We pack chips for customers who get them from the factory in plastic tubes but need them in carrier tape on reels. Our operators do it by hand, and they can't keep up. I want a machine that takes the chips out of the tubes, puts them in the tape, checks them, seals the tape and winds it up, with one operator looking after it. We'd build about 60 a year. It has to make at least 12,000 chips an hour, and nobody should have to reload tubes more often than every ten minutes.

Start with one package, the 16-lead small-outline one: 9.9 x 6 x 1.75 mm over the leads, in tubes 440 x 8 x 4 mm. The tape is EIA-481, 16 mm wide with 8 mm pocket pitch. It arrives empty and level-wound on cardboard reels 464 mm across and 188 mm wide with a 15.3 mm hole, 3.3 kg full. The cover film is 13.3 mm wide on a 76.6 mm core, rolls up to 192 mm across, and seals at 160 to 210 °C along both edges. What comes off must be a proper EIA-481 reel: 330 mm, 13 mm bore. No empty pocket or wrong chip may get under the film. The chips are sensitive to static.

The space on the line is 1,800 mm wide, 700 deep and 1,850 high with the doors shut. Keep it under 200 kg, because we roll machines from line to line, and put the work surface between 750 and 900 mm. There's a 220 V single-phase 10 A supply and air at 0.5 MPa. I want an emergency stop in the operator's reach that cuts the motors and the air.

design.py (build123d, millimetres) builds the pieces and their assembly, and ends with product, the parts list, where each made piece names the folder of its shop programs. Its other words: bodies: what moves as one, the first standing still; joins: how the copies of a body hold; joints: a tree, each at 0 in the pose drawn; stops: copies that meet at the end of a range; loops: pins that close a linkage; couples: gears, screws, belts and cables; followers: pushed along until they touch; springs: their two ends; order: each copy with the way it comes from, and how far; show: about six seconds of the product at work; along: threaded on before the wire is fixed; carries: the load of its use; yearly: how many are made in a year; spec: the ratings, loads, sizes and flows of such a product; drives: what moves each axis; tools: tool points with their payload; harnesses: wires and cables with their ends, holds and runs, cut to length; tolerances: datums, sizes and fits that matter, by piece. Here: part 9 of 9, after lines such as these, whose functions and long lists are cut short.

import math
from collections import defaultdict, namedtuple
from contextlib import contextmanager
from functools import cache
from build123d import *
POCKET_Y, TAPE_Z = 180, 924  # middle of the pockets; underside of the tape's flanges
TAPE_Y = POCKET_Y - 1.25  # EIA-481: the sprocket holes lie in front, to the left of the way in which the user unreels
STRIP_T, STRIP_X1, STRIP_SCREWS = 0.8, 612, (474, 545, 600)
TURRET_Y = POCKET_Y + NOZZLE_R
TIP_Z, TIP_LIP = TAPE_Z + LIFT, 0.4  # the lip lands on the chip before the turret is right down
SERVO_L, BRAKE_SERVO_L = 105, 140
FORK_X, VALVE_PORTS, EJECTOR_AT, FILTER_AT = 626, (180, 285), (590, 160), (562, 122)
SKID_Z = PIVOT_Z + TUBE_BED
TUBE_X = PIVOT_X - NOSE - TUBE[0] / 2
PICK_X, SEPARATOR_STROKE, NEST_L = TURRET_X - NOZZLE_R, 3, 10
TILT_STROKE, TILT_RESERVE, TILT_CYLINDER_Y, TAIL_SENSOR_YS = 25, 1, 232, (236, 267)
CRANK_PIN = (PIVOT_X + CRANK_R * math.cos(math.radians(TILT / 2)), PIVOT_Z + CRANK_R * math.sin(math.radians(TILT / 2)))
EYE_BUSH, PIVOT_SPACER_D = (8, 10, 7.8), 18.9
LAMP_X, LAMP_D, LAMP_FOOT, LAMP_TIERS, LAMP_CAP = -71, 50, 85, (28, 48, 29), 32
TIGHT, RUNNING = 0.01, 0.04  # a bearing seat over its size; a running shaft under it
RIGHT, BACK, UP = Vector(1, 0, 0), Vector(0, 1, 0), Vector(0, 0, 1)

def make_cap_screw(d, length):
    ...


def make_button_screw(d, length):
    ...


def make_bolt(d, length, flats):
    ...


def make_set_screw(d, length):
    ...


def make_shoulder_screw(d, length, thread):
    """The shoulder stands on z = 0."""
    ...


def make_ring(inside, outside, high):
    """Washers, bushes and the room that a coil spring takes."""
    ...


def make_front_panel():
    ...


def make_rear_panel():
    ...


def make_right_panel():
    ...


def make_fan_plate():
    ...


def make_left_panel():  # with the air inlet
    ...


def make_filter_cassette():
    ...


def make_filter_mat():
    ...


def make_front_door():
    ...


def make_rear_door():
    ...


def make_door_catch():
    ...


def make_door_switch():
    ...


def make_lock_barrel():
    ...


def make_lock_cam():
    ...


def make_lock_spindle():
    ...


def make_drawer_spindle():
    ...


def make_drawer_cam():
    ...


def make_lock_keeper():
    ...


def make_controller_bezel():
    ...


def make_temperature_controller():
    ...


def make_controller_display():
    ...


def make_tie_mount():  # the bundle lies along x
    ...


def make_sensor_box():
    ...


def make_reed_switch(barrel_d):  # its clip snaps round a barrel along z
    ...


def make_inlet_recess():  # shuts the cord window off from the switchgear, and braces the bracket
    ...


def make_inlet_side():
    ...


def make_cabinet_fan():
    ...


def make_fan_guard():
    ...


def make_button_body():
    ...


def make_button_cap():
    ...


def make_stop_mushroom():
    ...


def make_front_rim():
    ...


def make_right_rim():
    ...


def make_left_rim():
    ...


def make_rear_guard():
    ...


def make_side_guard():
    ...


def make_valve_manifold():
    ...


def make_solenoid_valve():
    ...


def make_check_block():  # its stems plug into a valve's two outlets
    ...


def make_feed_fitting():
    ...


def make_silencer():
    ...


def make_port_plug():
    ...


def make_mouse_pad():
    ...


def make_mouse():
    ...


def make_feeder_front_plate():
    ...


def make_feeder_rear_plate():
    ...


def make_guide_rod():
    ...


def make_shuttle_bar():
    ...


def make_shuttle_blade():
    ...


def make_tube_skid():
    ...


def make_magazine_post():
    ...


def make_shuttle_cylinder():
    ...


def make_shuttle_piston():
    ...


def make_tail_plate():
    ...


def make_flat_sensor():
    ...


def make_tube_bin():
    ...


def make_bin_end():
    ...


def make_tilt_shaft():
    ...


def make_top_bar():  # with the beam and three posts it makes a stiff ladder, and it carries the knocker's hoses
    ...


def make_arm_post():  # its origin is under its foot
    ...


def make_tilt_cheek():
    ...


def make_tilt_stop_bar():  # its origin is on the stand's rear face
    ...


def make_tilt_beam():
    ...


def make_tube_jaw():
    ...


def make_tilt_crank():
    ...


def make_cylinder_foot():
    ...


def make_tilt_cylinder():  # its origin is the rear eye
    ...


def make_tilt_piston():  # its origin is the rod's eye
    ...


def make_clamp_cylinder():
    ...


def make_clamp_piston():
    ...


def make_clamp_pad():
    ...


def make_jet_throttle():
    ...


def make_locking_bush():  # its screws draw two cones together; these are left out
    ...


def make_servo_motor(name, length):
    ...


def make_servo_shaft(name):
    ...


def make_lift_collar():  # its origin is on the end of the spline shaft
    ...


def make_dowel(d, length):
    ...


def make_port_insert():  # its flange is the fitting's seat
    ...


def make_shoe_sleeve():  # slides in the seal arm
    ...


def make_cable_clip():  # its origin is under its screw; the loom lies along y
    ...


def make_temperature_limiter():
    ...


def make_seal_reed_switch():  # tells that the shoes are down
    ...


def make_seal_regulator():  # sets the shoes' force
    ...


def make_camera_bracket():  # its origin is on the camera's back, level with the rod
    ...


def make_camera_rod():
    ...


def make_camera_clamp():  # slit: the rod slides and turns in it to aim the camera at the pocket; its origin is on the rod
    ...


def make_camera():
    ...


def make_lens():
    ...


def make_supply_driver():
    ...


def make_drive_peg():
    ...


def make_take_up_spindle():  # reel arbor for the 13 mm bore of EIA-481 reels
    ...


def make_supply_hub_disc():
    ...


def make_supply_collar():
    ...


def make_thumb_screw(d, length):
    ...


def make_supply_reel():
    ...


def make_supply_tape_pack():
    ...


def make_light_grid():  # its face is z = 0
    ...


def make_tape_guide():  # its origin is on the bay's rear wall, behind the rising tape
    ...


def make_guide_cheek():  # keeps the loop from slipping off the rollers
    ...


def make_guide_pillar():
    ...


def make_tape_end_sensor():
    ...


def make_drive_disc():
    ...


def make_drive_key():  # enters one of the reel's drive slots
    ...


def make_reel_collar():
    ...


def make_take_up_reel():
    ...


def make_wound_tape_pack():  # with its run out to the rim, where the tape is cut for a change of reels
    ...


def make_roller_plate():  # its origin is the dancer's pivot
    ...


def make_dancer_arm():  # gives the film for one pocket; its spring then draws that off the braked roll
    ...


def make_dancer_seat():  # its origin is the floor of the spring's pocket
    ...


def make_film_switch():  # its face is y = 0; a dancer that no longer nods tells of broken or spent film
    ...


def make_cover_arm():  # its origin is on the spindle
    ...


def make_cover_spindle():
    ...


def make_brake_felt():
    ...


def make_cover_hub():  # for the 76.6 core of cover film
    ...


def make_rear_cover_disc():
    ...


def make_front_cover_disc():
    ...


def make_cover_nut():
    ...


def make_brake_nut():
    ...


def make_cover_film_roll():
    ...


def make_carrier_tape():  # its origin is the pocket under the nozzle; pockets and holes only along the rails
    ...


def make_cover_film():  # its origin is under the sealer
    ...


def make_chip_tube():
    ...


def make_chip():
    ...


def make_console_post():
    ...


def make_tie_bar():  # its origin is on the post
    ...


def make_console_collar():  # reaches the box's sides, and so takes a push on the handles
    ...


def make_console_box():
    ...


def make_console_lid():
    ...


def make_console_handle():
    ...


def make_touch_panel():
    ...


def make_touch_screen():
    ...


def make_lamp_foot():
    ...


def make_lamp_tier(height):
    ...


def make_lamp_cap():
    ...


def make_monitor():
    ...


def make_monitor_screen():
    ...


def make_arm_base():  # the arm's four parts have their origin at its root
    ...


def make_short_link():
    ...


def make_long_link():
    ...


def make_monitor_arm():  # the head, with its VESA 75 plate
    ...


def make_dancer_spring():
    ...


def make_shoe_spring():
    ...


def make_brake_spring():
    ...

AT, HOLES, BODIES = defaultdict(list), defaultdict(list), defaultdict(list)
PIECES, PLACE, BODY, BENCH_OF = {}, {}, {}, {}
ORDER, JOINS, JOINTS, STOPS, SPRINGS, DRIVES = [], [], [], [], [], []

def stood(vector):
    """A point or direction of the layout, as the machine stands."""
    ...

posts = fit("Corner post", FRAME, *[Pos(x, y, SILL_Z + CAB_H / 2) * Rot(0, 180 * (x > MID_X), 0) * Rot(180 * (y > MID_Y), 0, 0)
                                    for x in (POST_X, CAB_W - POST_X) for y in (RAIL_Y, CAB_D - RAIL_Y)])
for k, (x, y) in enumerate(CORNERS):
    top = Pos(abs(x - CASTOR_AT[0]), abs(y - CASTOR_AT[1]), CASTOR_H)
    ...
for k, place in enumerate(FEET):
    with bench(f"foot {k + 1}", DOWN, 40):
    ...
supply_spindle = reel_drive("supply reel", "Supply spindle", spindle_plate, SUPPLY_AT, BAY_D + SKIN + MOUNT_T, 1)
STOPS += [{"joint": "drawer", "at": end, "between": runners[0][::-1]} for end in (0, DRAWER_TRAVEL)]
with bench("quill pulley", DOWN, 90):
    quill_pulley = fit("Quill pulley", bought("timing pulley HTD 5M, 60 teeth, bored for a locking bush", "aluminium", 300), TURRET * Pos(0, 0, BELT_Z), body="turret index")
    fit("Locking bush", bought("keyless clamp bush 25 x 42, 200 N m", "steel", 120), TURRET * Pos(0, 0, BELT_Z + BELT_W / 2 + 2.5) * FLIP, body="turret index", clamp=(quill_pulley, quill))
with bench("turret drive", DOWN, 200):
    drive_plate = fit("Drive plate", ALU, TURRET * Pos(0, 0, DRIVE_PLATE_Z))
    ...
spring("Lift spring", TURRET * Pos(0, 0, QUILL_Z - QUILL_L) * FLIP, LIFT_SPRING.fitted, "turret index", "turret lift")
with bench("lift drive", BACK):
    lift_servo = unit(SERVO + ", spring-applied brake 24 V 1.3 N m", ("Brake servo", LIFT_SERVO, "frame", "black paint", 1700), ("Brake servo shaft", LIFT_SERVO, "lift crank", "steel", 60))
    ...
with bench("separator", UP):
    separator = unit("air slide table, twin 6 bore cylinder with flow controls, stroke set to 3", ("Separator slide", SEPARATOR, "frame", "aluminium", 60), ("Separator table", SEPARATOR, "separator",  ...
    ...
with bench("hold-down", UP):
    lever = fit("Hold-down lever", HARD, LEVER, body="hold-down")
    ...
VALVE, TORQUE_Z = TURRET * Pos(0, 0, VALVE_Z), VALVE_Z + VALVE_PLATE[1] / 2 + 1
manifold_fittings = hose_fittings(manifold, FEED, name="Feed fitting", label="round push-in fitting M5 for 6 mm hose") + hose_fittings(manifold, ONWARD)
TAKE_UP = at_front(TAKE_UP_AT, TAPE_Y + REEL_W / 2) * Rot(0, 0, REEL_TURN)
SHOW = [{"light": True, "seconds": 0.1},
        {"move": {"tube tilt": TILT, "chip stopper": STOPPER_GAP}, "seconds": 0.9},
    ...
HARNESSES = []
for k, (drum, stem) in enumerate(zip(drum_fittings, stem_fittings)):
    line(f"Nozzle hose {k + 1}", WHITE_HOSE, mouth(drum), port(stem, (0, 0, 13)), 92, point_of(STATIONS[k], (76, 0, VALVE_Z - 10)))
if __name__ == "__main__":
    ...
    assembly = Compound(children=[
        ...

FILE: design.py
        *[place * make_camera_bracket() for place in AT["Camera bracket"]],  # Camera bracket
        *[place * make_camera_rod() for place in AT["Camera rod"]],  # Camera rod
        *[place * make_camera_clamp() for place in AT["Camera clamp"]],  # Camera clamp
        *[place * make_thumb_screw(4, 18) for place in AT["Thumb screw M4x18"]],  # Thumb screw M4x18
        *[place * make_camera() for place in AT["Camera"]],  # Camera
        *[place * make_lens() for place in AT["Lens"]],  # Lens
        *[place * make_front_rim() for place in AT["Front rim"]],  # Front rim
        *[place * make_rear_guard() for place in AT["Rear guard"]],  # Rear guard
        *[place * make_right_rim() for place in AT["Right rim"]],  # Right rim
        *[place * make_left_rim() for place in AT["Left rim"]],  # Left rim
        *[place * make_side_guard() for place in AT["Side guard"]],  # Side guard
        *[place * make_feeder_front_plate() for place in AT["Feeder front plate"]],  # Feeder front plate
        *[place * make_guide_rod() for place in AT["Guide rod"]],  # Guide rod
        *[place * make_shuttle_bar() for place in AT["Shuttle bar"]],  # Shuttle bar
        *[place * make_ring(10 + RUNNING, 19, 29) for place in AT["Ball bush"]],  # Ball bush
        *[place * make_shuttle_blade() for place in AT["Shuttle blade"]],  # Shuttle blade
        *[place * make_feeder_rear_plate() for place in AT["Feeder rear plate"]],  # Feeder rear plate
        *[place * make_shuttle_cylinder() for place in AT["Shuttle cylinder"]],  # Shuttle cylinder
        *[place * make_shuttle_piston() for place in AT["Shuttle piston"]],  # Shuttle piston
        *[place * make_reed_switch(17.5) for place in AT["Shuttle reed switch"]],  # Shuttle reed switch
        *[place * make_magazine_post() for place in AT["Magazine post"]],  # Magazine post
        *[place * make_tube_skid() for place in AT["Tube skid"]],  # Tube skid
        *[place * make_tail_plate() for place in AT["Tail plate"]],  # Tail plate
        *[place * make_flat_sensor() for place in AT["Flat sensor"]],  # Flat sensor
        *[place * make_tube_bin() for place in AT["Tube bin"]],  # Tube bin
        *[place * make_bin_end() for place in AT["Bin end"]],  # Bin end
        *[place * make_ring(10, 13, 0.5) for place in AT["Shim"]],  # Shim
        *[place * make_tilt_beam() for place in AT["Tilt beam"]],  # Tilt beam
        *[place * make_top_bar() for place in AT["Top bar"]],  # Top bar
        *[place * make_arm_post() for place in AT["Arm post"]],  # Arm post
        *[place * make_tilt_cheek() for place in AT["Tilt cheek"]],  # Tilt cheek
        *[place * make_clamp_cylinder() for place in AT["Clamp cylinder"]],  # Clamp cylinder
        *[place * make_clamp_piston() for place in AT["Clamp piston"]],  # Clamp piston
        *[place * make_clamp_pad() for place in AT["Clamp pad"]],  # Clamp pad
        *[place * make_tube_jaw() for place in AT["Tube jaw"]],  # Tube jaw
        *[place * make_tilt_shaft() for place in AT["Tilt shaft"]],  # Tilt shaft
        *[place * make_tilt_crank() for place in AT["Tilt crank"]],  # Tilt crank
        *[place * make_cylinder_foot() for place in AT["Cylinder foot"]],  # Cylinder foot
        *[place * make_tilt_cylinder() for place in AT["Tilt cylinder"]],  # Tilt cylinder
        *[place * make_tilt_piston() for place in AT["Tilt piston"]],  # Tilt piston
        *[place * make_ring(*EYE_BUSH) for place in AT["Eye bush"]],  # Eye bush
        *[place * make_reed_switch(22) for place in AT["Tilt reed switch"]],  # Tilt reed switch
        *[place * make_valve_manifold() for place in AT["Valve manifold"]],  # Valve manifold
        *[place * make_solenoid_valve() for place in AT["Solenoid valve"]],  # Solenoid valve
        *[place * make_port_plug() for place in AT["Port plug"]],  # Port plug
        *[place * make_silencer() for place in AT["Silencer"]],  # Silencer
        *[place * make_seal_regulator() for place in AT["Seal regulator"]],  # Seal regulator
        *[place * make_sensor_box() for place in AT["Sensor box"]],  # Sensor box
        *[place * make_console_post() for place in AT["Console post"]],  # Console post
        *[place * make_tie_bar() for place in AT["Tie bar"]],  # Tie bar
        *[place * make_roller_plate() for place in AT["Roller plate"]],  # Roller plate
        *[place * make_film_switch() for place in AT["Film switch"]],  # Film switch
        *[place * make_dancer_seat() for place in AT["Dancer seat"]],  # Dancer seat
        *[place * make_dancer_spring() for place in AT["Dancer spring"]],  # Dancer spring
        *[place * make_dancer_arm() for place in AT["Dancer arm"]],  # Dancer arm
        *[place * make_monitor() for place in AT["Monitor"]],  # Monitor
        *[place * make_monitor_screen() for place in AT["Monitor screen"]],  # Monitor screen
        *[place * make_monitor_arm() for place in AT["Monitor arm"]],  # Monitor arm
        *[place * make_arm_base() for place in AT["Arm base"]],  # Arm base
        *[place * make_short_link() for place in AT["Short link"]],  # Short link
        *[place * make_long_link() for place in AT["Long link"]],  # Long link
        *[place * make_console_box() for place in AT["Console box"]],  # Console box
        *[place * make_console_collar() for place in AT["Console collar"]],  # Console collar
        *[place * make_console_handle() for place in AT["Console handle"]],  # Console handle
        *[place * make_lamp_foot() for place in AT["Lamp foot"]],  # Lamp foot
        *[place * make_lamp_tier(LAMP_TIERS[0]) for place in AT["Green tier"]],  # Green tier
        *[place * make_lamp_tier(LAMP_TIERS[1]) for place in AT["Amber tier"]],  # Amber tier
        *[place * make_lamp_tier(LAMP_TIERS[2]) for place in AT["Red tier"]],  # Red tier
        *[place * make_lamp_cap() for place in AT["Lamp cap"]],  # Lamp cap
        *[place * make_touch_panel() for place in AT["Touch panel"]],  # Touch panel
        *[place * make_touch_screen() for place in AT["Touch screen"]],  # Touch screen
        *[place * make_button_body() for place in AT["Stop mushroom body"]],  # Stop mushroom body
        *[place * make_stop_mushroom() for place in AT["Stop mushroom"]],  # Stop mushroom
        *[place * make_ring(22, 29, 6) for place in AT["Button nut"]],  # Button nut
        *[place * make_button_body() for place in AT["Green button body"]],  # Green button body
        *[place * make_button_cap() for place in AT["Green button"]],  # Green button
        *[place * make_button_body() for place in AT["Amber button body"]],  # Amber button body
        *[place * make_button_cap() for place in AT["Amber button"]],  # Amber button
        *[place * make_console_lid() for place in AT["Console lid"]],  # Console lid
        *[place * make_front_panel() for place in AT["Front panel"]],  # Front panel
        *[place * make_controller_bezel() for place in AT["Controller bezel"]],  # Controller bezel
        *[place * make_temperature_controller() for place in AT["Temperature controller"]],  # Temperature controller
        *[place * make_controller_display() for place in AT["Controller display"]],  # Controller display
        *[place * make_rear_panel() for place in AT["Rear panel"]],  # Rear panel
        *[place * make_door_catch() for place in AT["Door catch"]],  # Door catch
        *[place * make_ring(6.4, 12, 1.6) for place in AT["Door washer"]],  # Door washer
        *[place * make_front_door() for place in AT["Front door"]],  # Front door
        *[place * make_door_switch() for place in AT["Door switch"]],  # Door switch
        *[place * make_rear_door() for place in AT["Rear door"]],  # Rear door
        *[place * make_lock_barrel() for place in AT["Lock barrel"]],  # Lock barrel
        *[place * make_lock_spindle() for place in AT["Lock spindle"]],  # Lock spindle
        *[place * make_lock_cam() for place in AT["Lock cam"]],  # Lock cam
        *[place * make_right_panel() for place in AT["Right panel"]],  # Right panel
        *[place * make_fan_plate() for place in AT["Fan plate"]],  # Fan plate
        *[place * make_cabinet_fan() for place in AT["Cabinet fan"]],  # Cabinet fan
        *[place * make_button_body() for place in AT["Red button body"]],  # Red button body
        *[place * make_button_cap() for place in AT["Red button"]],  # Red button
        *[place * make_left_panel() for place in AT["Left panel"]],  # Left panel
        *[place * make_filter_cassette() for place in AT["Filter cassette"]],  # Filter cassette
        *[place * make_filter_mat() for place in AT["Filter mat"]],  # Filter mat
        *[place * make_cover_arm() for place in AT["Cover arm"]],  # Cover arm
        *[place * make_cover_spindle() for place in AT["Cover spindle"]],  # Cover spindle
        *[place * make_brake_felt() for place in AT["Brake felt"]],  # Brake felt
        *[place * make_cover_hub() for place in AT["Cover hub"]],  # Cover hub
        *[place * make_rear_cover_disc() for place in AT["Rear cover disc"]],  # Rear cover disc
        *[place * make_cover_film_roll() for place in AT["Cover film roll"]],  # Cover film roll
        *[place * make_front_cover_disc() for place in AT["Front cover disc"]],  # Front cover disc
        *[place * make_cover_nut() for place in AT["Cover nut"]],  # Cover nut
        *[place * make_ring(12.1, 19, 1) for place in AT["Thrust washer"]],  # Thrust washer
        *[place * make_brake_spring() for place in AT["Brake spring"]],  # Brake spring
        *[place * make_brake_nut() for place in AT["Brake nut"]],  # Brake nut
        *[place * make_take_up_spindle() for place in AT["Take-up spindle"]],  # Take-up spindle
        *[place * make_drive_disc() for place in AT["Drive disc"]],  # Drive disc
        *[place * make_take_up_reel() for place in AT["Take-up reel"]],  # Take-up reel
        *[place * make_wound_tape_pack() for place in AT["Wound tape pack"]],  # Wound tape pack
        *[place * make_reel_collar() for place in AT["Reel collar"]],  # Reel collar
        *[place * make_supply_hub_disc() for place in AT["Supply hub disc"]],  # Supply hub disc
        *[place * make_supply_reel() for place in AT["Supply reel"]],  # Supply reel
        *[place * make_supply_tape_pack() for place in AT["Supply tape pack"]],  # Supply tape pack
        *[place * make_supply_collar() for place in AT["Supply collar"]],  # Supply collar
        *[place * make_carrier_tape() for place in AT["Carrier tape"]],  # Carrier tape
        *[place * make_chip() for place in AT["Chip"]],  # Chip
        *[place * make_cover_film() for place in AT["Cover film"]],  # Cover film
        *[place * make_chip_tube() for place in AT["Chip tube"]],  # Chip tube
        *[place * make_mouse_pad() for place in AT["Mouse pad"]],  # Mouse pad
        *[place * make_mouse() for place in AT["Mouse"]],  # Mouse
        *[place * make_tie_mount() for place in AT["Tie mount"]],  # Tie mount
        *[place * make_cap_screw(6, 10) for place in AT["Cap screw M6x10"]],  # Cap screw M6x10
        *[place * make_cap_screw(5, 16) for place in AT["Cap screw M5x16"]],  # Cap screw M5x16
        *[place * make_cap_screw(4, 40) for place in AT["Cap screw M4x40"]],  # Cap screw M4x40
        *[place * make_set_screw(3, 4) for place in AT["Set screw M3x4"]],  # Set screw M3x4
        *[place * make_shoulder_screw(6, 30, 5) for place in AT["Shoulder screw 6x30"]],  # Shoulder screw 6x30
        *[place * make_button_screw(4, 6) for place in AT["Button screw M4x6"]],  # Button screw M4x6
        *[place * make_button_screw(3, 6) for place in AT["Button screw M3x6"]],  # Button screw M3x6
        *[place * make_button_screw(4, 8) for place in AT["Button screw M4x8"]],  # Button screw M4x8
        *[place * make_button_screw(5, 10) for place in AT["Button screw M5x10"]],  # Button screw M5x10
        *[place * make_cap_screw(6, 25) for place in AT["Cap screw M6x25"]],  # Cap screw M6x25
        *[place * make_cap_screw(8, 25) for place in AT["Cap screw M8x25"]],  # Cap screw M8x25
        *[place * make_cap_screw(5, 20) for place in AT["Cap screw M5x20"]],  # Cap screw M5x20
        *[place * make_set_screw(5, 8) for place in AT["Set screw M5x8"]],  # Set screw M5x8
        *[place * make_cap_screw(5, 12) for place in AT["Cap screw M5x12"]],  # Cap screw M5x12
        *[place * make_cap_screw(6, 20) for place in AT["Cap screw M6x20"]],  # Cap screw M6x20
        *[place * make_cap_screw(3, 10) for place in AT["Cap screw M3x10"]],  # Cap screw M3x10
        *[place * make_cap_screw(3, 12) for place in AT["Cap screw M3x12"]],  # Cap screw M3x12
        *[place * make_cap_screw(4, 30) for place in AT["Cap screw M4x30"]],  # Cap screw M4x30
        *[place * make_set_screw(4, 5) for place in AT["Set screw M4x5"]],  # Set screw M4x5
        *[place * make_cap_screw(3, 16) for place in AT["Cap screw M3x16"]],  # Cap screw M3x16
        *[place * make_button_screw(3, 5) for place in AT["Button screw M3x5"]],  # Button screw M3x5
        *[place * make_cap_screw(6, 16) for place in AT["Cap screw M6x16"]],  # Cap screw M6x16
        *[place * make_cap_screw(4, 16) for place in AT["Cap screw M4x16"]],  # Cap screw M4x16
        *[place * make_shoulder_screw(4, 4, 3) for place in AT["Shoulder screw 4x4"]],  # Shoulder screw 4x4
        *[place * make_shoulder_screw(6, 10, 5) for place in AT["Shoulder screw 6x10"]],  # Shoulder screw 6x10
        *[place * make_cap_screw(3, 8) for place in AT["Cap screw M3x8"]],  # Cap screw M3x8
        *[place * make_button_screw(3, 20) for place in AT["Button screw M3x20"]],  # Button screw M3x20
        *[place * make_cap_screw(3, 40) for place in AT["Cap screw M3x40"]],  # Cap screw M3x40
        *[place * make_cap_screw(3, 25) for place in AT["Cap screw M3x25"]],  # Cap screw M3x25
        *[place * make_button_screw(3, 8) for place in AT["Button screw M3x8"]],  # Button screw M3x8
        *[place * make_cap_screw(4, 20) for place in AT["Cap screw M4x20"]],  # Cap screw M4x20
        *[place * make_cap_screw(3, 20) for place in AT["Cap screw M3x20"]],  # Cap screw M3x20
        *[place * make_cap_screw(4, 12) for place in AT["Cap screw M4x12"]],  # Cap screw M4x12
        *[place * make_cap_screw(2.5, 6) for place in AT["Cap screw M2.5x6"]],  # Cap screw M2.5x6
        *[place * make_button_screw(4, 14) for place in AT["Button screw M4x14"]],  # Button screw M4x14
        *[place * make_shoulder_screw(8, 8, 6) for place in AT["Shoulder screw 8x8"]],  # Shoulder screw 8x8
        *[place * make_cap_screw(4, 10) for place in AT["Cap screw M4x10"]],  # Cap screw M4x10
        *[place * make_set_screw(6, 6) for place in AT["Set screw M6x6"]],  # Set screw M6x6
        *[place * make_cap_screw(5, 35) for place in AT["Cap screw M5x35"]],  # Cap screw M5x35
        *[place * make_shoulder_screw(6, 4, 5) for place in AT["Shoulder screw 6x4"]],  # Shoulder screw 6x4
        *[place * make_shoulder_screw(4, 14, 3) for place in AT["Shoulder screw 4x14"]],  # Shoulder screw 4x14
        *[place * make_shoulder_screw(6, 8, 5) for place in AT["Shoulder screw 6x8"]],  # Shoulder screw 6x8
        *[place * make_dowel(3, 8) for place in AT["Dowel 3x8"]],  # Dowel 3x8
        *[place * make_ring(3.2, 6, 0.6) for place in AT["Bezel washer"]],  # Bezel washer
        *[place * make_ring(6.1, 10, 1) for place in AT["Valve washer"]],  # Valve washer
        *[place * make_port_insert() for place in AT["Port insert"]],  # Port insert
        *[place * make_jet_throttle() for place in AT["Jet throttle"]],  # Jet throttle
        *[place * make_feed_fitting() for place in AT["Feed fitting"]],  # Feed fitting
        *[place * make_drawer_spindle() for place in AT["Drawer spindle"]],  # Drawer spindle
        *[place * make_drawer_cam() for place in AT["Drawer cam"]],  # Drawer cam
        *[place * make_lock_keeper() for place in AT["Lock keeper"]],  # Lock keeper
        *[place * make_supply_driver() for place in AT["Supply driver"]],  # Supply driver
        *[place * make_drive_peg() for place in AT["Drive peg"]],  # Drive peg
        *[place * make_light_grid() for place in AT["Light grid"]],  # Light grid
        *[place * make_temperature_limiter() for place in AT["Temperature limiter"]],  # Temperature limiter
        *[place * make_inlet_recess() for place in AT["Inlet recess"]],  # Inlet recess
        *[place * make_locking_bush() for place in AT["Locking bush"]],  # Locking bush
        *[place * make_lift_collar() for place in AT["Lift collar"]],  # Lift collar
        *[place * make_servo_motor("Brake servo", BRAKE_SERVO_L) for place in AT["Brake servo"]],  # Brake servo
        *[place * make_servo_shaft("Brake servo shaft") for place in AT["Brake servo shaft"]],  # Brake servo shaft
        *[place * make_dowel(4, 16) for place in AT["Dowel 4x16"]],  # Dowel 4x16
        *[place * make_thumb_screw(4, 25) for place in AT["Thumb screw M4x25"]],  # Thumb screw M4x25
        *[place * make_dowel(4, 40) for place in AT["Dowel 4x40"]],  # Dowel 4x40
        *[place * make_cable_clip() for place in AT["Cable clip"]],  # Cable clip
        *[place * make_shoe_spring() for place in AT["Shoe spring"]],  # Shoe spring
        *[place * make_shoe_sleeve() for place in AT["Shoe sleeve"]],  # Shoe sleeve
        *[place * make_bolt(3, 30, 5.5) for place in AT["Bolt M3x30"]],  # Bolt M3x30
        *[place * make_seal_reed_switch() for place in AT["Seal reed switch"]],  # Seal reed switch
        *[place * make_tilt_stop_bar() for place in AT["Tilt stop bar"]],  # Tilt stop bar
        *[place * make_bolt(5, 30, 8) for place in AT["Bolt M5x30"]],  # Bolt M5x30
        *[place * make_check_block() for place in AT["Check block"]],  # Check block
        *[place * make_fan_guard() for place in AT["Fan guard"]],  # Fan guard
        *[place * make_drive_key() for place in AT["Drive key"]],  # Drive key
        *[place * make_thumb_screw(4, 10) for place in AT["Thumb screw M4x10"]],  # Thumb screw M4x10
        *[place * make_tape_guide() for place in AT["Tape guide"]],  # Tape guide
        *[place * make_tape_end_sensor() for place in AT["Tape end sensor"]],  # Tape end sensor
        *[place * make_guide_pillar() for place in AT["Guide pillar"]],  # Guide pillar
        *[place * make_guide_cheek() for place in AT["Guide cheek"]],  # Guide cheek
        *[place * make_inlet_side() for place in AT["Inlet side"]],  # Inlet side
        *[place * make_cap_screw(4, 45) for place in AT["Cap screw M4x45"]],  # Cap screw M4x45
    ])

product = {
    "name": "Tube-fed chip taping machine",
    "yearly": 60,
    "pieces": PIECES,
    "bodies": dict(BODIES),
    "joins": JOINS,
    "joints": JOINTS,
    "stops": STOPS,
    "springs": SPRINGS,
    "drives": DRIVES,
    "loops": [{"between": ["tilt rod", "tube tilt"], "at": stood((CRANK_PIN[0], TILT_CYLINDER_Y, CRANK_PIN[1])), "axis": stood(BACK)},
              {"between": ["frame", "vacuum valve"], "type": "slot", "at": stood((FORK_X, TURRET_Y, TORQUE_Z)), "axis": stood(RIGHT), "along": stood(UP)}],

    "couples": [{"follows": "turret motor", "drive": "turret index", "between": [motor_pulley[0], quill_pulley[0]], "belt": "Turret belt-1"}],
    "followers": [{"joint": "turret lift", "between": ["Lift foot-1", lift_roller], "toward": -1}, {"joint": "hold-down", "between": lever + cam_pin, "toward": -1}],
    "tools": [{"on": "Nozzle tip-5", "at": stood((PICK_X, TURRET_Y, TIP_Z - TIP_LIP)), "payload_kg": 0.005},
              {"on": "Tube jaw-1", "at": stood((TUBE_X, TURRET_Y, SKID_Z)), "payload_kg": 0.1}],
    # Supplies: mains 220 V 7 A by the cord and main breaker; 24 V 10 A from the power supply; air at 0.5 MPa by the air hose and filter-regulator.
    # L1, breaker 1: power supply, computer (Computer cord), monitor (Monitor cables), temperature controllers (Sealer loom).
    # L2, breaker 2 and contactors: turret and lift servos, and the lift's brake, from the servo drives (Turret and Lift motor cables); reel motors from the motor relays (Supply and Take-up motor cable).
    # L3, breaker 3, contactors and temperature limiter: both heaters from the solid-state relays, ruled by the temperature controllers and their thermocouples (Sealer loom).
    # 24 V through the contactors: index and pull motors from the stepper drives (Index motor cables, Pull motor cable).
    # 24 V, breaker 4: controller, safety relay, fan (Fan and air loom), ring light from the dimmer (Console loom), and the interface board with its 2.5 A fuse.
    # From the board: nine valves (Valve loom); ejector, vacuum switch, tower lamp, touch panel and two buttons (Console loom);
    # tail sensors, reed switches and track amplifier (Sensor loom) and the tube sensor (Arm sensor cable) by the sensor box (Sensor trunk).
    # Straight to the controller: the light grid that starts and stops the supply motor (Light grid cables), the tape end sensor (Tape end cable), the film switch and the sealer's reed switch (Camera cables),
    # the at-heat contacts, without which it does not tape (Sealer loom), and the drives' in-position outputs (Control loom) and absolute positions (Drive bus).
    # The camera goes to the computer (Camera cables), which tells the controller (Computer link).
    # The stop button (Console loom), the red side button and both door switches (Control loom) open both channels of the safety relay, which drops both contactors and the lift's brake and dumps the air;
    # the green side button resets it through the contactors' mirror contacts.
    # Earth: from the cord to the frame, and from its studs to the earth bar, both rear doors and three panels; on to the deck and the console box. Toothed washers bond rear panel and bezel.
    "harnesses": HARNESSES,
    "order": ORDER,
    "tolerances": {"together": [["Track base", other] for other in ("Deck", "Back plate", "Rail stand")]},  # the dowel holes go through the base, and are reamed with their mates
    "show": SHOW,
    "carries": [{"on": ["Drawer box-1"], "newtons": 30}, {"on": ["Tube bin-1"], "newtons": 15}, {"on": ["Deck-1"], "newtons": 300}],
    "spec": {"grams": 160000,  # an estimate, with reels and tape
             "size": [625, 1630, 1650], "volts": 220, "watts": 1500, "bar": 5, "range_c": [160, 210],
             "hot": {"Cartridge heater-1": 210, "Cartridge heater-2": 210},
             "flows": [{"of": "air", "bar": 5, "in": stood(PLACE[manifold_fittings[0]].position), "out": stood(PLACE[manifold_fittings[1]].position), "bore": 2}],
             "loads": [{"in": "Valve manifold-1", "bar": 5}],
             "mates": [["Rear tape rail-1", "tape track 16", stood((STRIP_X1 + 4, TAPE_Y, TAPE_Z)), stood(UP)], ["Carrier tape-1", "tape 16"],
                       ["Take-up spindle-1", "reel arbor"], ["Take-up reel-1", "reel 330", stood(TAKE_UP.position), stood(BACK)],
                       ["Back plate-1", "NEMA 17 mount"], ["Monitor arm-1", "VESA 75"]]},
}
